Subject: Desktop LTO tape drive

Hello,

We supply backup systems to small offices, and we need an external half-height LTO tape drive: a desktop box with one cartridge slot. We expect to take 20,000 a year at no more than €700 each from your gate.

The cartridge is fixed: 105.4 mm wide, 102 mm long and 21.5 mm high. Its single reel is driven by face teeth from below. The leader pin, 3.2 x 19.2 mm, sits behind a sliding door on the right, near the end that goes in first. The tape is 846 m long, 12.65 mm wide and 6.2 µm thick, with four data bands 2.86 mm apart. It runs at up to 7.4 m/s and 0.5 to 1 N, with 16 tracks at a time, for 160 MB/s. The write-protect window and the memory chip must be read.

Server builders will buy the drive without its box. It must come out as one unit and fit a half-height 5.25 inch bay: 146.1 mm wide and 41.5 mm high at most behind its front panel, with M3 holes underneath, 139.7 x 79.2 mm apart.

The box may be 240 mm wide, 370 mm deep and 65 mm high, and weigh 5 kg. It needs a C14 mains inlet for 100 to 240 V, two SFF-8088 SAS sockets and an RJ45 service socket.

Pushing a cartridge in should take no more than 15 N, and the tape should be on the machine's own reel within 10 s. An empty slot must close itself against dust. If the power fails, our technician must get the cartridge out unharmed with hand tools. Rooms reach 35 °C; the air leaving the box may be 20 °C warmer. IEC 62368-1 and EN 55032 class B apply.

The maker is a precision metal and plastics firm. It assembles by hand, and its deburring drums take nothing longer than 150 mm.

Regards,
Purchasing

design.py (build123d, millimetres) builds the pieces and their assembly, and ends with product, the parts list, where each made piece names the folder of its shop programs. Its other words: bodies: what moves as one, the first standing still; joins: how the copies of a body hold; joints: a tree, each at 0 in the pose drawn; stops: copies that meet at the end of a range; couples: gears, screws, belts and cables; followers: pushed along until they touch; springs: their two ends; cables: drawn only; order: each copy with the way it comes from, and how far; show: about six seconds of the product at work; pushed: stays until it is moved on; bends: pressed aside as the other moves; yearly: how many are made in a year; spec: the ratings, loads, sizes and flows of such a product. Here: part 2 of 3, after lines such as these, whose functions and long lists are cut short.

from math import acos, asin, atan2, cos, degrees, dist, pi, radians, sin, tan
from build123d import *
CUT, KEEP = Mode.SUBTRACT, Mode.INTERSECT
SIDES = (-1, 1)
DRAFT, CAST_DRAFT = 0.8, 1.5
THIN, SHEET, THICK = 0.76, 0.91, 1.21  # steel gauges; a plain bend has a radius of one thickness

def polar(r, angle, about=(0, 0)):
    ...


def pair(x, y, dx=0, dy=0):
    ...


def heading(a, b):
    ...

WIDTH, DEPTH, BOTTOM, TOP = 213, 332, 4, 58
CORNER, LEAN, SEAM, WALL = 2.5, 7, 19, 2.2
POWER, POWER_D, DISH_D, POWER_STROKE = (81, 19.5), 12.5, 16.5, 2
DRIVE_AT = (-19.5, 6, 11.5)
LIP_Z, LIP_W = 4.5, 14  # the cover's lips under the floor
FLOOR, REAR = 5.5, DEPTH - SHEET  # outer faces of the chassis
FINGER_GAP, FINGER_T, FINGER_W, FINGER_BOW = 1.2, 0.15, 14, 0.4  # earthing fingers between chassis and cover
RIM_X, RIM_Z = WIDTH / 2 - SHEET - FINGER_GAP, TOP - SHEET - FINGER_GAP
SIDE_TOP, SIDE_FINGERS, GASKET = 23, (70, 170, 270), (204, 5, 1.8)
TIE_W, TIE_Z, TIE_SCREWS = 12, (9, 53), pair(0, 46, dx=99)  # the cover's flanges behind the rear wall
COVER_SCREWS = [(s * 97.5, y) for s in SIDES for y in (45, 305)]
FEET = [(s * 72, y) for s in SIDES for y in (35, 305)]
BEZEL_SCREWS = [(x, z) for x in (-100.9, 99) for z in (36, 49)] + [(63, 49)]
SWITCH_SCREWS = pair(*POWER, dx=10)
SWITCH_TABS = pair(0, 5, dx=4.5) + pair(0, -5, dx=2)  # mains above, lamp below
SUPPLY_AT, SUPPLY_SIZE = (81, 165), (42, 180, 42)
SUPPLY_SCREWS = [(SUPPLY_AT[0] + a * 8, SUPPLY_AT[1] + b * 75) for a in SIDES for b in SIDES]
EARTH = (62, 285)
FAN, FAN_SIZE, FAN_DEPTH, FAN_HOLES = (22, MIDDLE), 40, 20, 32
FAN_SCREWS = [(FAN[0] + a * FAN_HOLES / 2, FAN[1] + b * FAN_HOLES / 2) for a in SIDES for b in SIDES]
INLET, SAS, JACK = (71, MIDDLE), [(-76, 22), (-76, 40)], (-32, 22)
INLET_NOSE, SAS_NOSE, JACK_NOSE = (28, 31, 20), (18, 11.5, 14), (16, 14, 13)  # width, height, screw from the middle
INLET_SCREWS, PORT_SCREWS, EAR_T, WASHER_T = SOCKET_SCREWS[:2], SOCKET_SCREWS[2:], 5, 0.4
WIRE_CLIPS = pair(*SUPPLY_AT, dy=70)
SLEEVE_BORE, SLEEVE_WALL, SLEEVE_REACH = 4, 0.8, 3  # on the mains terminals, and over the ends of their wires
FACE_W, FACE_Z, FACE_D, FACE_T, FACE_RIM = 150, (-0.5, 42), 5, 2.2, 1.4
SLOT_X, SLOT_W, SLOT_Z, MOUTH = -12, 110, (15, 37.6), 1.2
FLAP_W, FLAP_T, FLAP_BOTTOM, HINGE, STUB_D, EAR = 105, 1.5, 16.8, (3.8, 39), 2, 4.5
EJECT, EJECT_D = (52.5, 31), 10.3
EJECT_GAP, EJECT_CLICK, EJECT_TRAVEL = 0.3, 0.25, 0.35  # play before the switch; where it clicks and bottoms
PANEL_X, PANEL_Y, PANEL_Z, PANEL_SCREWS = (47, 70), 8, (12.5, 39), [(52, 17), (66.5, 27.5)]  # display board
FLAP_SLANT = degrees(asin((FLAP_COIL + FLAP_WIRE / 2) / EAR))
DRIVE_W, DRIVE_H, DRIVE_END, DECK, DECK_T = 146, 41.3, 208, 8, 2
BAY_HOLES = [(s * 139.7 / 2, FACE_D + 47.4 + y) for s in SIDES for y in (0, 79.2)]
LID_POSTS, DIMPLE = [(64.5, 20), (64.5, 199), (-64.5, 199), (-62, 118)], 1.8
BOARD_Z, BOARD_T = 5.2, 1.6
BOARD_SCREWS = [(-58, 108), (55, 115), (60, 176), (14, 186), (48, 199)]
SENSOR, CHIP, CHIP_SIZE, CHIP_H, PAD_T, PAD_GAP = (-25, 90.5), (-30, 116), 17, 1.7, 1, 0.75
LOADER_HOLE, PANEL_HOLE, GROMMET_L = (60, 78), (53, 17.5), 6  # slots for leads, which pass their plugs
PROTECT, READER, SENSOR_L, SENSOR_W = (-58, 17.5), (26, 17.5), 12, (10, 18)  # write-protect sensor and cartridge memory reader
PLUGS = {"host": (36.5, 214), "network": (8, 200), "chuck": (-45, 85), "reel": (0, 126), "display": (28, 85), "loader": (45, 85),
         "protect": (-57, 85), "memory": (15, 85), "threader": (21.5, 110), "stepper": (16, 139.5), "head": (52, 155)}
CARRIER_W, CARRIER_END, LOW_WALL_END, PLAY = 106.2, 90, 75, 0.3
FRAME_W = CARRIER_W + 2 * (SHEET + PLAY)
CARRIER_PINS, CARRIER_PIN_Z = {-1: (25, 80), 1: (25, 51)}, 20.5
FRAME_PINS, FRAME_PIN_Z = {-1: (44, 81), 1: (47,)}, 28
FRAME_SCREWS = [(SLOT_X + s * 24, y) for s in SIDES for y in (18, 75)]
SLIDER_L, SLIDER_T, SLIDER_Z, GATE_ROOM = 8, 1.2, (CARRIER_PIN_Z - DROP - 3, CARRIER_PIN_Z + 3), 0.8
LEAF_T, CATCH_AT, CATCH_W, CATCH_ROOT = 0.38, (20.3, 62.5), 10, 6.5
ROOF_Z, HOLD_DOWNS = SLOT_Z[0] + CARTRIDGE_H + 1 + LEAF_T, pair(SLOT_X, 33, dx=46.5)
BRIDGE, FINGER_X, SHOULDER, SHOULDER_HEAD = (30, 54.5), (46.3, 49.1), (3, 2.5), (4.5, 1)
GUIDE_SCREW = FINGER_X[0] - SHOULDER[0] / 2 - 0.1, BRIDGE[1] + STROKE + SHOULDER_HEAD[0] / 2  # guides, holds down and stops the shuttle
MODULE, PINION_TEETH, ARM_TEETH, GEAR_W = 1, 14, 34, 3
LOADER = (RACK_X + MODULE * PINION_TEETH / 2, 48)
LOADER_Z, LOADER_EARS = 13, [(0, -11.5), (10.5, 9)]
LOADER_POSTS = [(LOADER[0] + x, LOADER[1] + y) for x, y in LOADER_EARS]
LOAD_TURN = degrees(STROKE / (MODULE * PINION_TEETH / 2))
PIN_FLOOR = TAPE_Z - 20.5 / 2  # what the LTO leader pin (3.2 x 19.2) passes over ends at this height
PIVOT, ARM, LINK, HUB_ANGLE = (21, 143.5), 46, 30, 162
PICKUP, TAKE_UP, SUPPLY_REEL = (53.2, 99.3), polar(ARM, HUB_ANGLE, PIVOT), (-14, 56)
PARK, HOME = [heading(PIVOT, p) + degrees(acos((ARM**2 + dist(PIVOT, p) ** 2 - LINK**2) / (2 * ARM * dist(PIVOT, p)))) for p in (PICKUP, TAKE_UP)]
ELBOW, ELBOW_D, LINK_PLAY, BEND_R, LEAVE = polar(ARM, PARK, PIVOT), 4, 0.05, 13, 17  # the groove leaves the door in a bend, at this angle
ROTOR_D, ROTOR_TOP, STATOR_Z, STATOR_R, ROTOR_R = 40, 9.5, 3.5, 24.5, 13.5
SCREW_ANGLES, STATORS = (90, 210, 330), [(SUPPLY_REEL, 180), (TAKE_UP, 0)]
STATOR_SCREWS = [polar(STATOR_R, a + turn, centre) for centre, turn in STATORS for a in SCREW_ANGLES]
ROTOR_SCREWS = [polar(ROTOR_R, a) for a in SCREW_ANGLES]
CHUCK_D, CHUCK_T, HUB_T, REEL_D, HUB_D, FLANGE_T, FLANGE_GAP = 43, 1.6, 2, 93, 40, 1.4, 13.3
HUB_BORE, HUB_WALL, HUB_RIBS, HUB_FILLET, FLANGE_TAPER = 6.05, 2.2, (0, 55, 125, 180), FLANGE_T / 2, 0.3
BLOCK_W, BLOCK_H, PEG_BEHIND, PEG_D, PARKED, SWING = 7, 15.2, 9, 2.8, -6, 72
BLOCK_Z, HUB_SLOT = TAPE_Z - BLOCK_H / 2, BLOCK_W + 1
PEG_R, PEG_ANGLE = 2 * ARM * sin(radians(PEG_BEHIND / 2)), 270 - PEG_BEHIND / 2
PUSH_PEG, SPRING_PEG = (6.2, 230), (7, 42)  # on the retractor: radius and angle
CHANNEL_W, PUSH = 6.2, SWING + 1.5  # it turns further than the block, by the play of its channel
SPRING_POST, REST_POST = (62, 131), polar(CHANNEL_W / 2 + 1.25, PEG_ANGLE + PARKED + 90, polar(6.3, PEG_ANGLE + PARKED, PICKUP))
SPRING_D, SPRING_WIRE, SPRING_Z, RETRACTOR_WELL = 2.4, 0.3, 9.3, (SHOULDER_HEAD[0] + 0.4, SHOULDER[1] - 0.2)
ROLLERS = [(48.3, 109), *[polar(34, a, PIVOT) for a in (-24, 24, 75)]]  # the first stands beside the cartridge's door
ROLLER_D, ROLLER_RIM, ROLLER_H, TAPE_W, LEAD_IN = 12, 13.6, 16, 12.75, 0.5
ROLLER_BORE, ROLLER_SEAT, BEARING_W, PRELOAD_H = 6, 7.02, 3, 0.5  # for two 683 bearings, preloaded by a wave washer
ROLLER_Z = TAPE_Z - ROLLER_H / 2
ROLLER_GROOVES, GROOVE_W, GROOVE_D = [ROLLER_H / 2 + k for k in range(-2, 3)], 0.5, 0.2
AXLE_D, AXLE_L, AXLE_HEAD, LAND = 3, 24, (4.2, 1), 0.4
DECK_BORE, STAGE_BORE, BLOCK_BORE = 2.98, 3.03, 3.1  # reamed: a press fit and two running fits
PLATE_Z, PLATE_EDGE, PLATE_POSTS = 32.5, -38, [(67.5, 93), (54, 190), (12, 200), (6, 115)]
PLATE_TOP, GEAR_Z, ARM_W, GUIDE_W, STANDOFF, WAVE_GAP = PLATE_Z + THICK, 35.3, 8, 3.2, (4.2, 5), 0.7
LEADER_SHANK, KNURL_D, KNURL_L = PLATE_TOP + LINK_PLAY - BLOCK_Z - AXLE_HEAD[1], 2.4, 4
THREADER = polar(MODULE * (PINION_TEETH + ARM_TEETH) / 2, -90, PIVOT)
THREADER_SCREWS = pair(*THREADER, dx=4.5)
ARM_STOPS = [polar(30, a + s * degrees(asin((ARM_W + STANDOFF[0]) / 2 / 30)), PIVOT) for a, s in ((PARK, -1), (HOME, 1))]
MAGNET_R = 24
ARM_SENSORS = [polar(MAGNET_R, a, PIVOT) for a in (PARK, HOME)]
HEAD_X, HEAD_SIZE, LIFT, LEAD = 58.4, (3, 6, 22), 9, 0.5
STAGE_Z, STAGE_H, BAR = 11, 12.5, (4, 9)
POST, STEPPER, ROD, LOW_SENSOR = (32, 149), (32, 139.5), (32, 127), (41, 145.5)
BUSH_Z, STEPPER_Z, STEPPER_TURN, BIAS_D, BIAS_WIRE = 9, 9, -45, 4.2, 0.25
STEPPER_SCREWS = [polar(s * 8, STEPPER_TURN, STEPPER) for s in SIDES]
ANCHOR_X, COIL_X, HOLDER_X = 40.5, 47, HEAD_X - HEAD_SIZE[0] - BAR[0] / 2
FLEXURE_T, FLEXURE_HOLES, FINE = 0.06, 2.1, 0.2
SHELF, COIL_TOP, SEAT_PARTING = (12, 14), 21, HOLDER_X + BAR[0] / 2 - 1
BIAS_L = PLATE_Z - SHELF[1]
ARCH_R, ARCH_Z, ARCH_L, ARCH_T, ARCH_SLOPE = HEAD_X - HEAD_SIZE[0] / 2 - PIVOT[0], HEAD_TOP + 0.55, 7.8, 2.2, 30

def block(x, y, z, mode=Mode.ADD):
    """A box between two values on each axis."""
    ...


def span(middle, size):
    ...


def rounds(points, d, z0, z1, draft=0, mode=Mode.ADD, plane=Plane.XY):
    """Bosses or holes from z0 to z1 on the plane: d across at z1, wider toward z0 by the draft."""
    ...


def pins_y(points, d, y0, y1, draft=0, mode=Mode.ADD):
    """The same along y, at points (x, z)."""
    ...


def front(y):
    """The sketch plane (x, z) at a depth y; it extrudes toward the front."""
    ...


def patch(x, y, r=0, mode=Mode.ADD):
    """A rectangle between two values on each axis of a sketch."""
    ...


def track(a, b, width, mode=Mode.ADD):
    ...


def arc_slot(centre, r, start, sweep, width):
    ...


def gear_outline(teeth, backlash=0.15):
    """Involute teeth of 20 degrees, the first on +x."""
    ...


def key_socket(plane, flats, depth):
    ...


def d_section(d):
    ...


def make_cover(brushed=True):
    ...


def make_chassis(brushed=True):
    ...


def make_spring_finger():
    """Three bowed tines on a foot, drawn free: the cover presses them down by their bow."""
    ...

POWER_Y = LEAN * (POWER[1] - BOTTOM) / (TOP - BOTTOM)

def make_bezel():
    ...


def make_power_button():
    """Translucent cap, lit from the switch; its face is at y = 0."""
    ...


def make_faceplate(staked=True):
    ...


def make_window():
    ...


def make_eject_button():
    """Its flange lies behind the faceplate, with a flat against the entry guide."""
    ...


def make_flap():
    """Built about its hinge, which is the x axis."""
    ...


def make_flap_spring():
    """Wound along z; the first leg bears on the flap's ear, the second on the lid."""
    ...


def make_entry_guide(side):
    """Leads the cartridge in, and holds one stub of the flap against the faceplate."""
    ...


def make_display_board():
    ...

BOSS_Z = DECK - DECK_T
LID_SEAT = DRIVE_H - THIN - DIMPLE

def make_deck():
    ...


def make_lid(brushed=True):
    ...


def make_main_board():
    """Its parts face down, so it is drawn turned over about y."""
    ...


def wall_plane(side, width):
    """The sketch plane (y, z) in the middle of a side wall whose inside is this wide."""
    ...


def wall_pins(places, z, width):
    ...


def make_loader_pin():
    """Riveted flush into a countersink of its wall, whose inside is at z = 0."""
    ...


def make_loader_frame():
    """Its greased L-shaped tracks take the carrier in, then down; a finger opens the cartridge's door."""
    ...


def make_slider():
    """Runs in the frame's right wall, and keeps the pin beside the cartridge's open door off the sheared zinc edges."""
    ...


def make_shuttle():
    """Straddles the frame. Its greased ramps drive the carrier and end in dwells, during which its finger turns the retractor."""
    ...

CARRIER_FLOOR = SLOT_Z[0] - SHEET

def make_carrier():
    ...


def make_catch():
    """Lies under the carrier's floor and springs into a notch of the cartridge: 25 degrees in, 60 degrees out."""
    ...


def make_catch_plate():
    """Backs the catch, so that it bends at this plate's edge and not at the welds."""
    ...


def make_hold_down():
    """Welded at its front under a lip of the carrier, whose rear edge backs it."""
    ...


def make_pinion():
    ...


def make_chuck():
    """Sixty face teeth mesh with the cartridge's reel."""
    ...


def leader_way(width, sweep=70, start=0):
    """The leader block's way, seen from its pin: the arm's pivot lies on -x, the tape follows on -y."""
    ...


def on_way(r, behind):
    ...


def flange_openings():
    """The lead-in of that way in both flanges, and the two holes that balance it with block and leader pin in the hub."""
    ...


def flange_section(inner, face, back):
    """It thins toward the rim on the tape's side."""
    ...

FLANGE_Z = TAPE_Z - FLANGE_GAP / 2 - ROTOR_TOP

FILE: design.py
def make_reel_hub(stock=0):
    """The barrel is moulded with this stock and turned to a true cylinder. The end of the slot seats the leader block."""
    low, top = FLANGE_Z - FLANGE_T, FLANGE_Z + FLANGE_GAP
    with BuildPart() as hub:
        revolve(flange_section(0, FLANGE_Z, low), Axis.Z)
        rounds([(0, 0)], HUB_D, low, 0, DRAFT)
        fillet(hub.edges().filter_by_position(Axis.Z, *span(low, 0.1)).sort_by(SortBy.LENGTH)[0], HUB_FILLET)
        rounds([(0, 0)], HUB_D + 2 * stock, FLANGE_Z, top, DRAFT if stock else 0)
        with BuildSketch(Plane.XY.offset(top)):
            Circle(HUB_D / 2 - HUB_WALL)
            add(leader_way(HUB_SLOT + 3), mode=CUT)
            for a in HUB_RIBS:
                track((0, 0), polar(HUB_D / 2, a), 1.2, CUT)
            fillet(vertices(), HUB_FILLET + 0.3)  # the draft narrows them toward the floor
        extrude(amount=HUB_T - top, taper=DRAFT, mode=CUT)
        with BuildSketch(Plane.XY.offset(top)):  # room for the flange's lip
            Circle(HUB_D / 2 - HUB_WALL - 0.05)
            add(leader_way(HUB_SLOT + 3.1), mode=CUT)
        extrude(amount=-1.5, mode=CUT)
        extrude(Pos(0, 0, top) * leader_way(HUB_SLOT, start=0.35), top - HUB_T, dir=(0, 0, -1), taper=DRAFT, mode=CUT)
        floors = hub.faces().filter_by(Plane.XY).filter_by_position(Axis.Z, *span(HUB_T, 0.1))
        fillet(floors.edges().filter_by(lambda e: e.distance_to((0, 0, HUB_T)) < HUB_D / 2), HUB_FILLET)
        extrude(Pos(0, 0, low) * flange_openings(), FLANGE_T, dir=(0, 0, 1), mode=CUT)
        rounds(ROTOR_SCREWS, 2.3, 0, HUB_T, mode=CUT)
        rounds([(0, 0)], HUB_BORE - 2 * stock, 0, HUB_T + HUB_FILLET, mode=CUT)
    return hub.part


def make_reel_flange():
    lip = HUB_D / 2 - HUB_WALL - 0.1
    with BuildPart() as flange:
        revolve(flange_section(lip - 1.5, 0, FLANGE_T), Axis.Z)
        with BuildSketch():
            add([leader_way(HUB_SLOT), flange_openings()])
        extrude(amount=FLANGE_T, mode=CUT)
        with BuildSketch():  # a lip centres it in the hub
            Circle(lip)
            Circle(lip - 1.5, mode=CUT)
            add(leader_way(HUB_SLOT + 3.4), mode=CUT)
        extrude(amount=-1.2)
    return flange.part


# ---- Threader
TAIL_PEG, JAW, BLOCK_TOP = polar(PEG_R, PEG_ANGLE), 1, PLATE_Z - BLOCK_Z - 0.15
# The lower peg and its channel in the retractor lie to one side, out of the leader pin's way
LOW_PEG, LOW_PEG_D = polar(2, PEG_ANGLE - 90, TAIL_PEG), 2
CHANNEL_ENDS, CHANNEL_GAP, CHANNEL_WALL = (-3.7, 0.7), LOW_PEG_D + 0.4, 1

# A J-shaped hook, in radii and angles of the block's way: a funnel, room to overshoot, the seat, and the lip's two slopes
HOOK_SEAT, HOOK = (44.8, 23), [(41.5, 17.5), (44.5, 19.5), (46.2, 19.5), (45.6, 23), (44, 23), (43.9, 22.5), (43.2, 22), (41.5, 24)]


def block_pocket():
    """The room for the leader pin and the tape, between the two jaws."""
    with BuildPart() as pocket:
        with BuildSketch(Plane.YZ.offset(-12)):
            patch((-HUB_D / 2 - 3, -4), span(BLOCK_H / 2, BLOCK_H - 2 * JAW + 0.2))
        extrude(amount=16, taper=DRAFT)
        rounds([(-ARM, 0)], 2 * ARM + BLOCK_W - 3, 0, BLOCK_H, mode=KEEP)
    return pocket.part

def make_leader_block():
    with BuildPart() as leader:
        with BuildSketch(Plane.XY.offset(BLOCK_H / 2)):
            add(leader_way(BLOCK_W, 30))
            Circle(HUB_D / 2, mode=KEEP)
            with Locations((-10.5, -3.5)):  # room for the first roller
                Circle(7.5, mode=CUT)
        extrude(amount=BLOCK_H / 2, both=True, taper=DRAFT)
        add(block_pocket(), mode=CUT)
        with BuildSketch():  # the leader pin's necks go in sideways, and the tape draws them into the seat
            Polygon(*[on_way(*p) for p in HOOK], align=None)
            with Locations(on_way(*HOOK_SEAT)):
                Circle(0.95)
        extrude(amount=BLOCK_H, mode=CUT)
        plate = PLATE_Z - BLOCK_Z
        rounds([(0, 0)], 5.6, BLOCK_H, BLOCK_TOP)
        rounds([TAIL_PEG], PEG_D, BLOCK_H, plate + THICK - 0.2, DRAFT)
        rounds([LOW_PEG], LOW_PEG_D, 0, -1.8)
        rounds([(0, 0)], BLOCK_BORE, 0, plate, mode=CUT)
        rounds([(0, 0)], AXLE_HEAD[0] + 0.4, 0, AXLE_HEAD[1], mode=CUT)
    return leader.part


def make_retractor():
    """Holds the parked block by its lower peg, and swings it into the cartridge's door."""
    low, floor, top = 2.6, PIN_FLOOR - DECK, ROLLER_Z - DECK - 0.3
    channel, outside = Pos(*LOW_PEG) * Rot(0, 0, PEG_ANGLE), span(0, CHANNEL_GAP + 2 * CHANNEL_WALL)
    with BuildPart() as retractor:
        with BuildSketch(Plane.XY.offset(low)):
            Circle(3.7)
            track((0, 0), TAIL_PEG, CHANNEL_W)
            Circle(8.5, mode=KEEP)
            for peg in (PUSH_PEG, SPRING_PEG):
                track((0, 0), polar(*peg), 3.6)
            with Locations(channel):
                patch(CHANNEL_ENDS, outside)
        extrude(amount=floor - low)
        with BuildSketch(Plane.XY.offset(floor)), Locations(channel):
            patch(CHANNEL_ENDS, outside)
            patch(CHANNEL_ENDS, span(0, CHANNEL_GAP), mode=CUT)
        extrude(amount=top - floor)
        rounds([(0, 0)], 7.2, low, 0)
        rounds([polar(*PUSH_PEG)], 3, low, 0.6)
        rounds([polar(*SPRING_PEG)], 1.6, low, 0.1)
        rounds([(0, 0)], SHOULDER[0] + 0.15, 0, floor, mode=CUT)
        rounds([(0, 0)], *RETRACTOR_WELL, floor, mode=CUT)
    return retractor.part


SPRING_HOOK = polar(SPRING_PEG[0], SPRING_PEG[1] + PARKED, PICKUP)
SPRING_WAY = Vector(SPRING_POST) - Vector(SPRING_HOOK)
SPRING_L = round(SPRING_WAY.length - 2.2, 1)


def make_retractor_spring():
    with BuildPart() as spring:
        rounds([(0, 0)], SPRING_D, 0, SPRING_L)
        rounds([(0, 0)], SPRING_D - 2 * SPRING_WIRE, 0, SPRING_L, mode=CUT)
    return spring.part


def make_guide_plate():
    """Its greased groove leads the block's axle and upper peg out of the door, round the first roller and on to the hub."""
    bend = polar(BEND_R, LEAVE + 90, PICKUP)
    joins = heading(PIVOT, bend) + degrees(acos((ARM - BEND_R) / dist(PIVOT, bend)))
    swing = [polar(PEG_R, PEG_ANGLE + PARKED - k * SWING, PICKUP) for k in (1, 0.5, 0)]
    with BuildPart() as plate:
        with BuildSketch():
            Polygon((41.3, 88), (72, 88), (72, 185), (45, 205), (0, 205), (PLATE_EDGE, 172), (PLATE_EDGE, 128), (-20, 110.5), (41.3, 110.5), align=None)
            fillet(vertices(), 2)
            add(arc_slot(bend, BEND_R, LEAVE - 90, joins - LEAVE + 90, GUIDE_W), mode=CUT)
            track(polar(BEND_R, joins, bend), polar(ARM, joins, PIVOT), GUIDE_W, CUT)
            add(arc_slot(PIVOT, ARM, joins, HUB_ANGLE - joins, GUIDE_W), mode=CUT)
            # The room for the swing at the cartridge
            add(arc_slot(PICKUP, PEG_R, PEG_ANGLE + PARKED, -SWING, GUIDE_W), mode=CUT)
            Polygon(PICKUP, *swing, align=None, mode=CUT)
            for end in swing[::2]:
                track(PICKUP, end, GUIDE_W, CUT)
            patch((ANCHOR_X - 3, HEAD_X + 1.5), span(PIVOT[1], BAR[1] + 2), 1.5, CUT)
            track(*pair(THREADER[0], 109, dy=3), 4, CUT)  # for the sensors' leads
            for points, d in (([TAKE_UP], 19), (PLATE_POSTS, 2.4), ([PIVOT, *ARM_STOPS], STANDOFF[0]), ([THREADER], 4.2), (THREADER_SCREWS, 1.8),
                              ([POST, ROD], 3.1), ([STEPPER], 2.2)):
                with Locations(*points):
                    Circle(d / 2, mode=CUT)
        extrude(amount=THICK)
    return plate.part


def arch_room():
    """The head's way under the arm."""
    with BuildPart() as room:
        with BuildSketch(Plane.XY.offset(GEAR_Z - PLATE_TOP)):
            patch(span(ARCH_R, ARCH_L), span(0, 2 * ARM_W))
        extrude(amount=ARCH_Z - GEAR_Z, taper=ARCH_SLOPE)
    return room.part


def make_threader_arm():
    """Arm and gear in one, with a magnet for the sensors at both ends of its swing."""
    low, web = GEAR_Z - PLATE_TOP, STANDOFF[1] - THICK - WAVE_GAP
    with BuildPart() as arm:
        extrude(Pos(0, 0, low) * Rot(0, 0, -90 - PARK + 180 / ARM_TEETH) * gear_outline(ARM_TEETH), GEAR_W)
        with BuildSketch(Plane.XY.offset(low)):
            track((0, 0), (ARM, 0), ARM_W)
        extrude(amount=GEAR_W)
        with BuildSketch(Plane.XY.offset(web)):
            Circle(MODULE * ARM_TEETH / 2 - 3.5)
            track((0, 0), (ARCH_R - ARCH_L, 0), ARM_W - 3.6)
        extrude(amount=GEAR_W, mode=CUT)
        with BuildSketch(Plane.XY.offset(low + GEAR_W)):
            patch(span(ARCH_R, ARCH_L + ARCH_T), span(0, ARM_W))
        extrude(amount=ARCH_Z + ARCH_T - GEAR_Z - GEAR_W, taper=ARCH_SLOPE)
        add(arch_room(), mode=CUT)
        with BuildSketch(Plane.XY.offset(low)):  # a ring, which the wave washer presses on the guide plate
            Circle(8)
            Circle(6.2, mode=CUT)
            Circle(3.8)
        extrude(amount=-low)
        rounds([(0, 0)], STANDOFF[0] + 0.2, 0, web, mode=CUT)
        rounds([(ARM, 0)], ELBOW_D, 0, low + GEAR_W, mode=CUT)
        rounds([(MAGNET_R, 0)], 3.1, 0, web, mode=CUT)
    return arm.part


def make_threader_link():
    """Trails the arm on the guide plate. It is free to swing, so the hub centres the block on its tip."""
    t = GEAR_Z - PLATE_TOP - 3 * LINK_PLAY
    with BuildPart() as link:
        with BuildSketch():
            track((0, 0), (LINK, 0), ARM_W)
        extrude(amount=t)
        with BuildSketch(Plane.XY.offset(t)):
            track((ARM_W - 1, 0), (LINK, 0), 1.4)
        extrude(amount=2)
        rounds([(0, 0)], ELBOW_D - 0.2, t, t + GEAR_W)
        rounds([(LINK, 0)], 6.4, t, t + GEAR_W, DRAFT)
        rounds([(LINK, 0)], KNURL_D - 0.1, 0, t + GEAR_W, mode=CUT)
    return link.part


def make_axle(length=AXLE_L):
    """Its head's underside is at z = 0."""
    with BuildPart() as axle:
        rounds([(0, 0)], AXLE_HEAD[0], 0, AXLE_HEAD[1])
        fillet(axle.edges().sort_by(Axis.Z)[-1], 0.3)
        rounds([(0, 0)], AXLE_D, 0, -length)
        chamfer(axle.edges().sort_by(Axis.Z)[0], 0.3)
    return axle.part


def make_leader_axle():
    """Its knurled tip is pressed into the link up to the shoulder."""
    with BuildPart() as axle:
        add(make_axle(LEADER_SHANK))
        rounds([(0, 0)], KNURL_D, -LEADER_SHANK, -LEADER_SHANK - KNURL_L)
    return axle.part


def make_roller():
    """Its flanges open toward their rims; grooves bleed the air from under the tape."""
    bore, r, rim, flange = ROLLER_SEAT / 2, ROLLER_D / 2, ROLLER_RIM / 2, (ROLLER_H - TAPE_W) / 2
    with BuildPart() as roller:
        with BuildSketch(Plane.XZ):
            patch((bore, rim), (0, ROLLER_H))
            patch((ROLLER_BORE / 2, bore), (BEARING_W, ROLLER_H - BEARING_W))
            Polygon((r, flange), (rim, flange - LEAD_IN), (rim, ROLLER_H - flange + LEAD_IN), (r, ROLLER_H - flange), align=None, mode=CUT)
            for z in ROLLER_GROOVES:
                patch((r - GROOVE_D, r), span(z, GROOVE_W), mode=CUT)
        revolve(axis=Axis.Z)
    return roller.part


# ---- Head actuator, built about the tape's line: x as in the drive, y = 0 in the head's middle
def flexure_holes(x):
    return pair(x, 0, dy=FLEXURE_HOLES)


def flexure_bar(x, parting):
    """An upright that takes the ends of both flexures."""
    for end in (STAGE_Z, STAGE_Z + STAGE_H):
        with BuildSketch(Plane.XY.offset(parting)) as section:
            patch(span(x, BAR[0]), span(0, BAR[1]), 1)
        extrude(section.sketch, end - parting, taper=DRAFT)
    for end, depth in ((STAGE_Z, 4.5), (STAGE_Z + STAGE_H, -4.5)):
        rounds(flexure_holes(x), 1.25, end, end + depth, mode=CUT)


def make_head_carriage():
    """Slides on the post; the rod in its slot stops it turning, and a spring on the rod takes up the play of bush and nut."""
    post, nut, rod = [(x, y - PIVOT[1]) for x, y in (POST, STEPPER, ROD)]
    with BuildPart() as carriage:
        with BuildSketch(Plane.XY.offset(SHELF[0])):
            track(post, rod, 6.6)
            track(*pair(*rod, dy=0.2), 3.1, CUT)
            patch((post[0], COIL_X), span(0, BAR[1]))
            with Locations((COIL_X, 0)):
                Circle(3.8)
            with Locations(nut):
                Circle(4.7)
        extrude(amount=SHELF[1] - SHELF[0])
        flexure_bar(ANCHOR_X, SHELF[0])
        rounds([post], 6.2, SHELF[0], BUSH_Z, DRAFT)
        rounds([post], 6.2, SHELF[0], STAGE_Z + STAGE_H, DRAFT)
        rounds([nut], 9, SHELF[0], SHELF[0] + 5, DRAFT)
        rounds([post], STAGE_BORE, BUSH_Z, STAGE_Z + STAGE_H, mode=CUT)
        rounds([nut], 6.04, SHELF[0] + 5, SHELF[0], DRAFT, CUT)
    return carriage.part


def make_head_holder():
    with BuildPart() as holder:
        with BuildSketch(Plane.XY.offset(COIL_TOP)):
            track((COIL_X, 0), (HOLDER_X - 2, 0), 7)
        extrude(amount=1.5)
        flexure_bar(HOLDER_X, COIL_TOP)
        # The head's seat and fork, square and without draft
        seat, z = HOLDER_X + BAR[0] / 2, (STAGE_Z, STAGE_Z + STAGE_H)
        block((SEAT_PARTING, seat + 1.5), span(0, BAR[1] - 0.4), z)
        block((seat, seat + 1.5), span(0, HEAD_SIZE[1] + 0.1), z, CUT)
    return holder.part


def make_bias_spring():
    return turned((BIAS_D, 0, BIAS_L), (2 * BIAS_WIRE - BIAS_D, 0, BIAS_L))


def make_flexure():
    """Its wide holes let a fixture set the head's azimuth, zenith and penetration before the screws are tightened."""
    with BuildPart() as flexure:
        with BuildSketch():
            patch((ANCHOR_X - BAR[0] / 2, HOLDER_X + BAR[0] / 2 - 0.2), span(0, BAR[1] - 0.4), 0.8)
            patch((ANCHOR_X + 2.5, HOLDER_X - 2.5), span(0, 5.6), 0.8, CUT)
            with Locations(*flexure_holes(ANCHOR_X), *flexure_holes(HOLDER_X)):
                Circle(0.95, mode=CUT)
        extrude(amount=FLEXURE_T)
    return flexure.part


# ---- Bought parts
O = [(0, 0)]
PAN_HEADS = {1.6: (3.2, 1.3), 2: (4, 1.6), 2.2: (4.2, 1.8), 3: (5.6, 2.4)}


def turned(*steps):
    """Steps (diameter, from, to) on the z axis; a negative diameter is a bore."""
    with BuildPart() as part:
        for d, z0, z1 in steps:
            rounds(O, abs(d), z0, z1, mode=Mode.ADD if d > 0 else CUT)
    return part.part


def slab(size, h):
    return Box(size, size, h, align=(Align.CENTER, Align.CENTER, Align.MIN))


def make_screw(d, length):
    head_d, head_h = PAN_HEADS[d]
    with BuildPart() as screw:
        rounds(O, head_d, 0, head_h)
        fillet(screw.edges().sort_by(Axis.Z)[-1], head_h / 2)
        rounds(O, d, 0, -length)
        with BuildSketch(Plane.XY.offset(head_h)):
            Rectangle(head_d / 2, d / 5)
            Rectangle(d / 5, head_d / 2)
        extrude(amount=-head_h / 2, mode=CUT)
    return screw.part


def make_nut(d, flats):
    with BuildPart() as nut:
        with BuildSketch():
            RegularPolygon(flats / 2, 6, major_radius=False)
            Circle(d / 2, mode=CUT)
        extrude(amount=0.8 * d)
    return nut.part


def make_button_screw():
    """ISO 7380 M3 x 5."""
    with BuildPart() as screw:
        rounds(O, 3, 0, 1.65, 39.3)
        rounds(O, 3, 0, -5)
        key_socket(Plane.XY.offset(1.65), 2, 1.1)
    return screw.part


def make_wire_clip():
    with BuildPart() as clip:
        block(span(0, 14), span(0, 14), (0, 1))
        block(span(0, 9), span(0, 5), (1, 6.3))
        block(span(0, 7), span(0, 5), (1, 5.3), CUT)
    return clip.part


def make_sleeve(tab, depth, wires=O):
    """Insulates a mains terminal: it grips the tab from z = 0 up, and reaches over the wire's end."""
    with BuildPart() as sleeve:
        block(*[span(0, max(size, SLEEVE_BORE) + 2 * SLEEVE_WALL) for size in tab], (0, depth + SLEEVE_REACH))
        block(*[span(0, size) for size in tab], (0, depth), CUT)
        rounds(wires, SLEEVE_BORE, depth, depth + SLEEVE_REACH, mode=CUT)
    return sleeve.part


def make_grommet():
    with BuildPart() as grommet:
        for width, z, h, mode in ((7.6, -0.8, 0.8, Mode.ADD), (5.9, 0, DECK_T, Mode.ADD), (7, DECK_T, 0.8, Mode.ADD), (4.2, -1, 4, CUT)):
            with BuildSketch(Plane.XY.offset(z)):
                track(*pair(0, 0, dx=GROMMET_L / 2), width)
            extrude(amount=h, mode=mode)
    return grommet.part


def make_cartridge_sensor(width):
    """A small board under the loaded cartridge; its socket reaches down through the deck."""
    with BuildPart() as sensor:
        block(span(0, width), span(0, SENSOR_L), (0, 2.2))
        block(span(0, 7), span(0, 3), (-4, 0))
    return sensor.part


def make_earth_lug():
    with BuildPart() as lug:
        add(turned((8, 0, 0.8), (-4.2, 0, 0.8)))
        block((3, 8), span(0, 4), (0, 0.8))
        block((8, 14), span(0, 4), (0, 3.5))
    return lug.part


def make_stator():
    with BuildPart() as stator:
        rounds(O, 2 * STATOR_R + 5, -1, 0)
        rounds(O, 8, 0, 4)
        rounds(O, 4.6, -1, 4, mode=CUT)
        rounds([polar(STATOR_R, a) for a in SCREW_ANGLES], 2.3, -1, 0, mode=CUT)
        block(span(0, 10), (-STATOR_R, -STATOR_R + 4), (-3, -1))  # socket
    return stator.part


def make_rotor():
    top = ROTOR_TOP - STATOR_Z
    with BuildPart() as rotor:
        add(turned((ROTOR_D, 0.5, top), (6, top, top + 1.4), (-8.1, 0, 4), (4.5, -1, 4)))
        key_socket(-Plane.XY.offset(-1), 2.5, 3)
        rounds(ROTOR_SCREWS, 2, top, top - 4, mode=CUT)
    return rotor.part


def make_motor_shaft(length):
    with BuildPart() as shaft:
        rounds(O, 3, -3, 1)
        extrude(Pos(0, 0, 1) * d_section(3), length - 1)
        block(span(-0.2, 0.6), span(0, 3), (length - 1, length), CUT)
    return shaft.part


def make_loader_motor():
    """Worm gear motor that lies flat; its shaft points down from z = 0. With the faceplate off, a hex key turns its worm."""
    with BuildPart() as motor:
        block(span(0, 12), span(0, 16), (0, 12))
        with BuildSketch(front(8)), Locations((0, 7)):
            Circle(6)
            Rectangle(12, 10, mode=KEEP)
        extrude(amount=-20)
        for x in (-3, 3):
            block(span(x, 1.5), (28, 30), span(7, 0.4))
        with BuildSketch():
            for ear in LOADER_EARS:
                track((0, 0), ear, 5)
        extrude(amount=1.2)
        rounds(LOADER_EARS, 2.3, 0, 1.2, mode=CUT)
        rounds(O, 3.06, 0, 3, mode=CUT)
        key_socket(front(-8).shift_origin((0, -8, 7)), 2.5, 3)
    return motor.part


def make_threader_motor():
    with BuildPart() as motor:
        block(span(0, 12), span(0, 10), (-9, 0))
        with BuildSketch(Plane.XY.offset(-9)):
            Circle(6)
            Rectangle(12, 10, mode=KEEP)
        extrude(amount=-15)
        for x in (-2, 2):
            block(span(x, 0.4), span(0, 1.5), (-26, -24))
        rounds(O, 4, 0, 0.7)
        rounds(O, 3.06, -3, 0.7, mode=CUT)
        rounds(pair(0, 0, dx=4.5), 1.6, 0, -3, mode=CUT)
    return motor.part


def make_stepper():
    with BuildPart() as stepper:
        with BuildSketch():
            track((-8, 0), (8, 0), 4.6)
        extrude(amount=0.8)
        rounds(O, 10, -7, 0.8)
        rounds(pair(0, 0, dx=8), 2.3, 0, 0.8, mode=CUT)
        rounds(O, 2.06, -3, 0.8, mode=CUT)
    return stepper.part


def make_head():
    with BuildPart() as head:
        block((HEAD_X - HEAD_SIZE[0], HEAD_X), span(0, HEAD_SIZE[1]), span(STAGE_Z + STAGE_H / 2, HEAD_SIZE[2]))
        chamfer(head.edges().filter_by(Axis.Z).group_by(Axis.X)[-1], 1.5)
    return head.part


def make_tact_switch():
    with BuildPart() as switch:
        block(span(0, 6), span(0, 6), (0, 3.4))
        rounds(O, 3.6, 2 - EJECT_TRAVEL, 3.4, mode=CUT)
    return switch.part


def make_power_switch():
    """Its bracket lies on y = 0, its body behind."""
    with BuildPart() as switch:
        block(span(0, 26), (0, 3), span(0, 10))
        block(span(0, 13), (0, 26), span(0, 15))
        for x, z in SWITCH_TABS:
            block(span(x, 0.6), (26, 31), span(z, 3))
        pins_y(pair(0, 0, dx=10), 3, 0, 3, mode=CUT)
        block(span(0, 5.2), (0, 6 + POWER_STROKE), span(0, 5.2), CUT)
    return switch.part


def make_plunger(length):
    with BuildPart() as plunger:
        block(span(0, 5), (-length + 3, 6), span(0, 5))
        with BuildSketch(front(-length + 3)):
            RectangleRounded(3.3, 3.3, 0.3)
        extrude(amount=3)
    return plunger.part


def socket_body(nose, depth, hole=3):
    """A panel socket behind y = 0, with its nose through the panel and two ears."""
    w, h, screw = nose
    block(span(0, w), (-depth, 2), span(0, h))
    block(span(0, 2 * screw + 7), (-THICK - EAR_T, -THICK), span(0, 8))
    pins_y(pair(0, 0, dx=screw), hole, -THICK - EAR_T, 0, mode=CUT)


def make_inlet():
    """IEC 60320 C14, with a fuse drawer under it."""
    z = 4.5
    with BuildPart() as inlet:
        socket_body(INLET_NOSE, 22, hole=3.3)
        with BuildSketch(front(2)) as mouth:
            patch(span(0, 24.25), span(z, 16.3))
            chamfer(mouth.vertices().group_by(Axis.Y)[-1], 4.5)
        extrude(amount=18.5, mode=CUT)
        for x, dz, length in ((-7, -2, 12), (7, -2, 12), (0, 2, 15)):
            block(span(x, 2), (-16.5, length - 16.5), span(z + dz, 4))
            block(span(x, 0.8), (-30, -22), span(z + dz, 4.8))
        block(span(0, 22), (2, 2.5), (-13, -6.5))
    return inlet.part


def make_sas_socket():
    """SFF-8088 mini-SAS."""
    with BuildPart() as socket:
        socket_body(SAS_NOSE, 32)
        block(span(0, 14), (-24, 2), span(0, 8.6), CUT)
        block(span(0, 12), (-24, -18), span(0, 5))
        block(span(0, 11), (-23, -18), span(0, 1.2), CUT)
    return socket.part

def make_jack():
    """RJ45."""
    with BuildPart() as jack:
        socket_body(JACK_NOSE, 20)
        block(span(0, 11.9), (-12, 2), (-2, 4.8), CUT)
        block(span(0, 6.3), (-12, 2), (-3.5, -2), CUT)
        block(span(0, 4.06), (-12, 2), (-5.5, -2), CUT)
        block(span(0, 6.3), (-12, -3.2), (-5.5, -2), CUT)
    return jack.part


def make_fan():
    """40 mm fan along z, its outlet at z = 0."""
    with BuildPart() as fan:
        with BuildSketch():
            RectangleRounded(FAN_SIZE, FAN_SIZE, 3)
            Circle(FAN_SIZE / 2 - 1, mode=CUT)
            with GridLocations(FAN_HOLES, FAN_HOLES, 2, 2):
                Circle(1.7, mode=CUT)
        extrude(amount=FAN_DEPTH)
        with BuildSketch():
            Circle(9)
            Rectangle(FAN_SIZE - 1, 2)
            Rectangle(2, FAN_SIZE - 1)
        extrude(amount=2)
        rounds(O, 6, 2, 12)
    return fan.part

def make_impeller():
    with BuildPart() as impeller:
        add(turned((18, 2.5, FAN_DEPTH - 1), (-6.1, 0, 12)))
        with PolarLocations(13, 7), Locations(Location((0, 0, 11), (35, 0, 0))):
            Box(9, 1, 13)
    return impeller.part


def make_supply():
    """Enclosed supply; mains terminals and output plug on its rear end."""
    w, l, h = SUPPLY_SIZE
    with BuildPart() as supply:
        block(span(0, w), span(0, l), (0, h))
        block((2, 18), (l / 2, l / 2 + 5), (20, 30))
        block((-18, -2), (l / 2, l / 2 + 5), (8, 18))
        rounds([(x - SUPPLY_AT[0], y - SUPPLY_AT[1]) for x, y in SUPPLY_SCREWS], 3, 0, 6.5, mode=CUT)
    return supply.part


def make_foot():
    with BuildPart() as foot:
        rounds(O, 12, 0, -FLOOR, 10)
    return foot.part


# ---- Places
DRIVE = Pos(*DRIVE_AT)
STAGE = DRIVE * Pos(0, PIVOT[1], 0)
UP, DOWN, FORE, AFT = Rot(0, 0, 0), Rot(180, 0, 0), Rot(90, 0, 0), Rot(-90, 0, 0)  # where a screw's head looks
BUTTON_Y = POWER_Y - 0.6
FLAP_AT = DRIVE * Pos(SLOT_X, *HINGE)
REEL_AT = DRIVE * Pos(*TAKE_UP, ROTOR_TOP) * Rot(0, 0, HUB_ANGLE)
CHUCK_AT = DRIVE * Pos(*SUPPLY_REEL, ROTOR_TOP)
COIL_AT = FLAP_AT * Pos(FLAP_W / 2 + 0.45, 0, 0) * Rot(0, 90, 0) * Rot(0, 0, FLAP_SLANT - 90)


def on(points, z, facing=UP, frame=DRIVE):
    return [frame * Pos(x, y, z) * facing for x, y in points]


def on_wall(points, y, facing, frame=Pos()):
    return [frame * Pos(x, y, z) * facing for x, z in points]


def at(point, z):
    return [DRIVE_AT[0] + point[0], DRIVE_AT[1] + point[1], DRIVE_AT[2] + z]


if __name__ == "__main__":
    m2x4, m2x5, m3x6, tapping = make_screw(2, 4), make_screw(2, 5), make_screw(3, 6), make_screw(2.2, 6.5)
    m3x10, m3x25, m1_6x3, cutting = make_screw(3, 10), make_screw(3, 25), make_screw(1.6, 3), make_screw(1.6, 3.5)
    nut, toothed, wire_clip = make_nut(3, 5.5), turned((6, 0, WASHER_T), (-3.2, 0, 1)), make_wire_clip()
    standoff, preload = turned((STANDOFF[0], 0, STANDOFF[1]), (-3, 0, STANDOFF[1])), turned((4.3, 0, PRELOAD_H), (-3.1, 0, 1))
    shoulder_screw = turned((SHOULDER_HEAD[0], SHOULDER[1], SHOULDER[1] + SHOULDER_HEAD[1]), (SHOULDER[0], 0, SHOULDER[1]), (2, -2, 0))
    grommet, dowel, arm_sensor = make_grommet(), turned((3, 0, 28)), slab(4, 1.1)
    inlet_sleeve, switch_sleeve = make_sleeve((0.8, 4.8), 8), make_sleeve((0.6, 3), 5)
    finger, foot, clinch_nut = make_spring_finger(), make_foot(), turned((6.3, 0, 1.5), (4.2, -0.9, 0), (-3, -0.9, 1.5))
    pin, hold_down, pinion, axle, roller, flexure = make_loader_pin(), make_hold_down(), make_pinion(), make_axle(), make_roller(), make_flexure()
    inner_ring, outer_ring = turned((4.3, 0, 3), (-3, 0, 3)), turned((7, 0, 3), (-4.4, 0, 3))
    stator, rotor, sas_socket = make_stator(), make_rotor(), make_sas_socket()
    bearings = [p for xy in ROLLERS for z in (0, ROLLER_H - BEARING_W) for p in on([xy], ROLLER_Z + z)]
    fingers = [Pos(s * RIM_X, y, SIDE_TOP - FINGER_W / 2 - 0.5) * Rot(0, s * 90, 0) * Rot(0, 0, 180) for s in SIDES for y in SIDE_FINGERS]
    stage_screws = flexure_holes(ANCHOR_X) + flexure_holes(HOLDER_X)
    switch_at = Pos(POWER[0], SEAM + THICK, POWER[1])
    tact_at = DRIVE * Pos(EJECT[0], PANEL_Y, EJECT[1]) * FORE
    fan_at = Pos(FAN[0], REAR - THICK, FAN[1]) * FORE
    loader_at = DRIVE * Pos(*LOADER, LOADER_Z)
    arm_at = DRIVE * Pos(*PIVOT, PLATE_TOP) * Rot(0, 0, PARK)
    spring_at = DRIVE * Location(Plane(Vector(*SPRING_HOOK, SPRING_Z) + SPRING_WAY.normalized() * 0.9, z_dir=SPRING_WAY))
    assembly = Compound(children=[
        Location() * make_chassis(),  # Chassis-1
        Location() * make_cover(),  # Cover-1
        Location() * make_bezel(),  # Bezel-1
        Pos(POWER[0], BUTTON_Y, POWER[1]) * make_power_button(),  # Power button-1
        *[p * finger for p in fingers],  # Spring finger
        Pos(0, REAR - 9, RIM_Z + GASKET[2] / 2) * Box(*GASKET),  # Gasket-1
        *[p * foot for p in on(FEET, FLOOR, UP, Pos())],  # Foot
        *[p * clinch_nut for p in on(COVER_SCREWS, FLOOR + THICK, UP, Pos()) + on_wall(TIE_SCREWS, REAR - THICK, FORE)],  # Clinch nut
        *[p * toothed for p in on(COVER_SCREWS, LIP_Z, DOWN, Pos()) + on_wall(FAN_SCREWS, REAR, AFT) + on_wall(TIE_SCREWS, DEPTH, AFT)],  # Toothed washer
        *[p * m3x6 for p in on(COVER_SCREWS, LIP_Z - WASHER_T, DOWN, Pos()) + on_wall(TIE_SCREWS, DEPTH + WASHER_T, AFT)],  # Cover screw
        *[p * tapping for p in on_wall(BEZEL_SCREWS, SEAM + THICK, AFT)],  # Bezel screw
        switch_at * make_power_switch(),  # Power switch-1
        switch_at * make_plunger(SEAM + THICK - BUTTON_Y - 7),  # Power plunger-1
        *[p * m3x6 for p in on_wall(SWITCH_SCREWS, SEAM, FORE)],  # Switch screw
        Pos(*SUPPLY_AT, FLOOR + THICK) * make_supply(),  # Power supply-1
        *[p * m3x6 for p in on(SUPPLY_SCREWS, FLOOR, DOWN, Pos())],  # Supply screw
        *[p * wire_clip for p in on(WIRE_CLIPS, FLOOR + THICK + SUPPLY_SIZE[2], UP, Pos())],  # Wire clip
        *[p * inlet_sleeve for p in on_wall(pair(INLET[0], INLET[1] + 2.5, dx=7), REAR - 22, FORE)],  # Inlet sleeve
        *[p * switch_sleeve for p in on_wall([(POWER[0] + x, POWER[1] + z) for x, z in SWITCH_TABS[:2]], SEAM + THICK + 26, AFT)],  # Switch sleeve
        Pos(SUPPLY_AT[0] + 10, SUPPLY_AT[1] + SUPPLY_SIZE[1] / 2, FLOOR + THICK + 25) * AFT * make_sleeve((16, 10), 5, pair(-2.5, 0, dx=2.5)),  # Supply sleeve-1
        Pos(INLET[0], REAR, INLET[1]) * make_inlet(),  # Mains inlet-1
        Pos(JACK[0], REAR, JACK[1]) * make_jack(),  # Network jack-1
        *[p * sas_socket for p in on_wall(SAS, REAR, UP)],  # SAS socket
        *[p * m3x6 for p in on_wall(PORT_SCREWS, REAR, AFT)],  # Rear screw
        *[p * m3x10 for p in on_wall(INLET_SCREWS, REAR, AFT)],  # Inlet screw
        *[p * m3x25 for p in on_wall(FAN_SCREWS, REAR + WASHER_T, AFT)],  # Fan screw
        *[p * nut for p in on_wall(INLET_SCREWS, REAR - THICK - EAR_T, FORE) + on_wall(FAN_SCREWS, REAR - THICK - FAN_DEPTH, FORE)],  # Nut
        fan_at * make_fan(),  # Fan-1
        fan_at * make_impeller(),  # Fan rotor-1
        Pos(*EARTH, FLOOR) * turned((4, 0, 10)),  # Earth stud-1
        Pos(*EARTH, FLOOR + THICK) * make_earth_lug(),  # Earth lug-1
        Pos(*EARTH, FLOOR + THICK + 0.8) * make_nut(4, 7),  # Earth nut-1
        *[p * m3x6 for p in on(BAY_HOLES, -THICK, DOWN)],  # Drive screw
        DRIVE * make_faceplate(),  # Faceplate-1
        DRIVE * make_window(),  # Window-1
        DRIVE * Pos(EJECT[0], 0, EJECT[1]) * make_eject_button(),  # Eject button-1
        FLAP_AT * make_flap(),  # Flap-1
        COIL_AT * make_flap_spring(),  # Flap spring-1
        DRIVE * Pos(SLOT_X, 0, 0) * make_entry_guide(-1),  # Left entry guide-1
        DRIVE * Pos(SLOT_X, 0, 0) * make_entry_guide(1),  # Right entry guide-1
        DRIVE * Pos(0, PANEL_Y + BOARD_T, 0) * FORE * make_display_board(),  # Display board-1
        tact_at * make_tact_switch(),  # Eject switch-1
        tact_at * turned((3.5, 2, PANEL_Y - FACE_T - 1.2 - EJECT_GAP)),  # Eject plunger-1
        *[p * tapping for p in on_wall(PANEL_SCREWS, PANEL_Y + BOARD_T, AFT, DRIVE)],  # Display screw
        DRIVE * make_deck(),  # Deck-1
        *[p * grommet for p in on([LOADER_HOLE, PANEL_HOLE], BOSS_Z)],  # Grommet
        DRIVE * Pos(*PROTECT, DECK) * make_cartridge_sensor(SENSOR_W[0]),  # Protect sensor-1
        DRIVE * Pos(*READER, DECK) * make_cartridge_sensor(SENSOR_W[1]),  # Memory reader-1
        DRIVE * make_lid(),  # Lid-1
        *[p * m2x4 for p in on(LID_POSTS, LID_SEAT + THIN)],  # Lid screw
        DRIVE * Pos(0, 0, BOARD_Z) * Rot(0, 180, 0) * make_main_board(),  # Main board-1
        DRIVE * Pos(*CHIP, BOARD_Z) * slab(CHIP_SIZE, CHIP_H),  # Controller chip-1
        DRIVE * Pos(*CHIP, BOARD_Z + CHIP_H) * slab(CHIP_SIZE - 2, PAD_T),  # Thermal pad-1
        *[p * m2x5 for p in on(BOARD_SCREWS, BOARD_Z - BOARD_T, DOWN)],  # Board screw
        *[DRIVE * Pos(*centre, STATOR_Z) * Rot(0, 0, turn) * stator for centre, turn in STATORS],  # Reel motor
        *[p * Pos(0, 0, STATOR_Z - ROTOR_TOP) * rotor for p in (CHUCK_AT, REEL_AT)],  # Reel rotor
        *[p * m2x5 for p in on(STATOR_SCREWS, STATOR_Z - 1, DOWN)],  # Stator screw
        CHUCK_AT * make_chuck(),  # Chuck-1
        CHUCK_AT * Pos(0, 0, CHUCK_T) * turned((20, 0, 2)),  # Magnet-1
        *[p * m2x5 for p in on(ROTOR_SCREWS, CHUCK_T, UP, CHUCK_AT)],  # Chuck screw
        REEL_AT * make_reel_hub(),  # Reel hub-1
        REEL_AT * Pos(0, 0, FLANGE_Z + FLANGE_GAP) * make_reel_flange(),  # Reel flange-1
        *[p * m2x5 for p in on(ROTOR_SCREWS, HUB_T, UP, REEL_AT)],  # Hub screw
        DRIVE * make_loader_frame(),  # Loader frame-1
        *[p * m2x4 for p in on(FRAME_SCREWS, DECK + SHEET)],  # Frame screw
        *[DRIVE * p * pin for p in wall_pins(FRAME_PINS, FRAME_PIN_Z, FRAME_W)],  # Frame pin
        DRIVE * make_shuttle(),  # Shuttle-1
        DRIVE * Location(wall_plane(1, FRAME_W)) * Pos(CARRIER_PINS[1][1], 0, -SLIDER_T / 2) * make_slider(),  # Slider-1
        DRIVE * make_carrier(),  # Carrier-1
        *[DRIVE * p * pin for p in wall_pins(CARRIER_PINS, CARRIER_PIN_Z, CARRIER_W)],  # Carrier pin
        DRIVE * Pos(*CATCH_AT, CARRIER_FLOOR) * make_catch(),  # Cartridge catch-1
        DRIVE * Pos(*CATCH_AT, CARRIER_FLOOR - LEAF_T - THIN) * make_catch_plate(),  # Catch plate-1
        *[p * hold_down for p in on(HOLD_DOWNS, ROOF_Z)],  # Hold-down spring
        loader_at * make_loader_motor(),  # Loader motor-1
        loader_at * DOWN * make_motor_shaft(4.6),  # Loader shaft-1
        *[p * m2x5 for p in on(LOADER_POSTS, LOADER_Z + 1.2)],  # Loader screw
        loader_at * DOWN * Pos(0, 0, 1.6) * pinion,  # Pinion-1
        DRIVE * Pos(*THREADER, GEAR_Z) * Rot(0, 0, 90) * pinion,  # Pinion-2
        DRIVE * Pos(*THREADER, PLATE_Z) * make_threader_motor(),  # Threader motor-1
        DRIVE * Pos(*THREADER, PLATE_Z) * Rot(0, 0, 90) * make_motor_shaft(6),  # Threader shaft-1
        *[p * m1_6x3 for p in on(THREADER_SCREWS, PLATE_TOP)],  # Threader screw
        DRIVE * Pos(0, 0, PLATE_Z) * make_guide_plate(),  # Guide plate-1
        *[p * m2x5 for p in on(PLATE_POSTS, PLATE_TOP)],  # Plate screw
        *[p * standoff for p in on(ARM_STOPS, PLATE_Z)],  # Stop pin
        DRIVE * Pos(*PIVOT, PLATE_Z) * standoff,  # Arm pivot-1
        DRIVE * Pos(*PIVOT, PLATE_Z + STANDOFF[1] - WAVE_GAP) * turned((7, 0, WAVE_GAP), (-4.3, 0, 1)),  # Wave washer-1
        DRIVE * Pos(*PIVOT, PLATE_Z + STANDOFF[1]) * turned((7, 0, 0.5), (-3.2, 0, 1)),  # Arm washer-1
        DRIVE * Pos(*PIVOT, PLATE_Z + STANDOFF[1] + 0.5) * make_button_screw(),  # Arm screw-1
        arm_at * make_threader_arm(),  # Threader arm-1
        arm_at * Pos(MAGNET_R, 0, GEAR_Z - PLATE_TOP) * turned((3, 0, 1.5)),  # Arm magnet-1
        *[p * arm_sensor for p in on(ARM_SENSORS, PLATE_TOP)],  # Arm sensor
        DRIVE * Pos(*ELBOW, PLATE_TOP + LINK_PLAY) * Rot(0, 0, heading(ELBOW, PICKUP)) * make_threader_link(),  # Threader link-1

        DRIVE * Pos(*PICKUP, BLOCK_Z) * Rot(0, 0, PARKED) * make_leader_block(),  # Leader block-1
        DRIVE * Pos(*PICKUP, DECK) * Rot(0, 0, PARKED) * make_retractor(),  # Retractor-1
        *[p * shoulder_screw for p in on([PICKUP, GUIDE_SCREW], DECK)],  # Shoulder screw
        spring_at * make_retractor_spring(),  # Retractor spring-1
        DRIVE * Pos(*PICKUP, BLOCK_Z + AXLE_HEAD[1]) * DOWN * make_leader_axle(),  # Leader axle-1
        *[p * axle for p in on(ROLLERS, ROLLER_Z + ROLLER_H + PRELOAD_H)],  # Axle
        *[p * preload for p in on(ROLLERS, ROLLER_Z + ROLLER_H)],  # Preload washer
        *[p * roller for p in on(ROLLERS, ROLLER_Z)],  # Roller
        *[p * inner_ring for p in bearings],  # Inner ring
        *[p * outer_ring for p in bearings],  # Outer ring
        *[p * dowel for p in on([POST, ROD], BOSS_Z)],  # Guide post
        DRIVE * Pos(*ROD, SHELF[1]) * make_bias_spring(),  # Bias spring-1

        DRIVE * Pos(*STEPPER, STEPPER_Z) * Rot(0, 0, STEPPER_TURN) * make_stepper(),  # Stepper-1
        DRIVE * Pos(*STEPPER, STEPPER_Z) * turned((2, -3, PLATE_TOP - STEPPER_Z), (3, 1, PLATE_Z - STEPPER_Z - 0.5)),  # Lead screw-1
        *[p * m2x4 for p in on(STEPPER_SCREWS, STEPPER_Z + 0.8)],  # Stepper screw
        DRIVE * Pos(*STEPPER, SHELF[0]) * turned((6, 0, 5), (-3, 0, 5)),  # Lead nut-1
        STAGE * make_head_carriage(),  # Head carriage-1
        STAGE * make_head_holder(),  # Head holder-1
        STAGE * make_head(),  # Head-1
        STAGE * Pos(COIL_X, 0, SHELF[1]) * turned((7, 0, 5), (-5.2, 1.5, 5)),  # Coil magnet-1
        STAGE * Pos(COIL_X, 0, COIL_TOP) * turned((5, SHELF[1] + 1.5 + FINE - COIL_TOP, 0)),  # Voice coil-1
        *[STAGE * Pos(0, 0, z) * flexure for z in (STAGE_Z - FLEXURE_T, STAGE_Z + STAGE_H)],  # Flexure
        *[p * cutting for p in on(stage_screws, STAGE_Z - FLEXURE_T, DOWN, STAGE) + on(stage_screws, STAGE_Z + STAGE_H + FLEXURE_T, UP, STAGE)],  # Flexure screw
    ])


# ---- The product
X, Y, Z = [1, 0, 0], [0, 1, 0], [0, 0, 1]
FROM = {"top": Z, "below": [0, 0, -1], "front": [0, -1, 0], "rear": Y, "right": X, "left": [-1, 0, 0]}


def many(name, last, first=1):
    return [f"{name}-{n}" for n in range(first, last + 1)]


def put(side, travel, *copies):
    return {"put": [c if c[0] == "@" or c[-1].isdigit() else c + "-1" for c in copies], "from": FROM[side], "travel": travel}


def group(name, *steps):
    return {"group": name, "steps": list(steps)}


def made(name, material, finish, **more):
    return {name: {"folder": name.lower().replace(" ", "_"), "material": material, "finish": finish, **more}}


def bought(name, what, finish=None, grams=None, **more):
    return {name: {"bought": what, **({"finish": finish, "grams": grams} if finish else {}), **more}}


def tapped(points, d, z0, z1, pitch=None):
    return [{"male": False, "d": d, "pitch": pitch or {1.6: 0.35, 2: 0.4, 3: 0.5}[d], "from": [*p, z0], "to": [*p, z1]} for p in points]


def tapped_y(points, d, y0, y1):
    return [{"male": False, "d": d, "pitch": 0.5, "from": [x, y0, z], "to": [x, y1, z]} for x, z in points]


def male(d, pitch, z0, z1):
    return [{"male": True, "d": d, "pitch": pitch, "from": [0, 0, z0], "to": [0, 0, z1]}]


def ears(nose):
    return tapped_y(pair(0, 0, dx=nose[2]), 3, -THICK, -THICK - EAR_T)


def hinge(name, point, z, on="frame", **more):
    return {"name": name, "type": "hinge", "on": on, "moves": name, "at": at(point, z), "axis": Z, **more}


def slide(name, place, axis, travel, on="frame", **more):
    return {"name": name, "type": "slide", "on": on, "moves": name, "at": place, "axis": axis, "range": [0, travel], **more}


def cable(d, colour, *points, end="frame"):
    ways = [list((Vector(points[min(n + 1, len(points) - 1)]) - Vector(points[max(n - 1, 0)])).normalized()) for n in range(len(points))]
    bodies = ["frame"] * (len(points) - 1) + [end]
    return {"d": d, "finish": f"{colour} rubber", "through": [[body, list(p), way] for body, p, way in zip(bodies, points, ways)]}


def plug(name, dx=0, dy=0):
    return at((PLUGS[name][0] + dx, PLUGS[name][1] + dy), BOARD_Z - BOARD_T - 1.5)


def leads(name, *points, end="frame"):
    return [cable(0.8, colour, plug(name, dx), *[at((x + dx, y), z) for x, y, z in points], end=end) for colour, dx in (("red", -0.5), ("black", 0.5))]


def inlet_tab(x, z, off=0):
    return INLET[0] + x, REAR - 30 - off, INLET[1] + 4.5 + z


def switch_tab(n, y=SEAM + THICK + 31):
    return POWER[0] + SWITCH_TABS[n][0], y, POWER[1] + SWITCH_TABS[n][1]


def over_supply(dx):
    return [(SUPPLY_AT[0] + dx, SUPPLY_AT[1] + y, FLOOR + THICK + SUPPLY_SIZE[2] + 3.2) for y in (-93, -80, -60, 0, 60, 80, 93)]


def supply_tab(x, z, off=0):
    return SUPPLY_AT[0] + x, SUPPLY_AT[1] + SUPPLY_SIZE[1] / 2 + 5 + off, FLOOR + THICK + z


ZINC, BLACK, SPRING, GLASS_NYLON = "galvanised steel DX51D", "#26262a plastic", "stainless spring steel 301", "PA6-GF30"
REEL_MOTOR, STEPPER_MOTOR = "flat brushless reel motor 12 V 10 W with driver, tachometer, index and hex socket", "stepper motor 10 mm 12 V 0.5 W with M3 lead screw"
LOADER_MOTOR, THREADER_MOTOR = "worm gear motor 12 V 0.6 W 20 rpm with hex socket", "gear motor 12 x 10 mm 12 V 0.6 W 30 rpm with slotted shaft"
MAINS_SWITCH, FAN_UNIT = "latching push switch 250 V 4 A with green 12 V LED", "fan 40 x 20 12 V 1.8 W 10 CFM 80 Pa"
TACT, VOICE_COIL = "tactile switch 6 x 6 x 4.3", "voice coil motor 7 mm 12 V 0.3 W"
LOADED = {"loader": LOAD_TURN}

product = {
    "name": "External half-height LTO tape drive",
    "yearly": 20000,
    "pieces": {
        **made("Chassis", ZINC, "zinc steel"),
        **made("Cover", "steel DC01", "#303033 paint"),
        **made("Bezel", "PC-ABS V0", BLACK),
        **made("Power button", "PC V0", "#e8e8e2 plastic"),
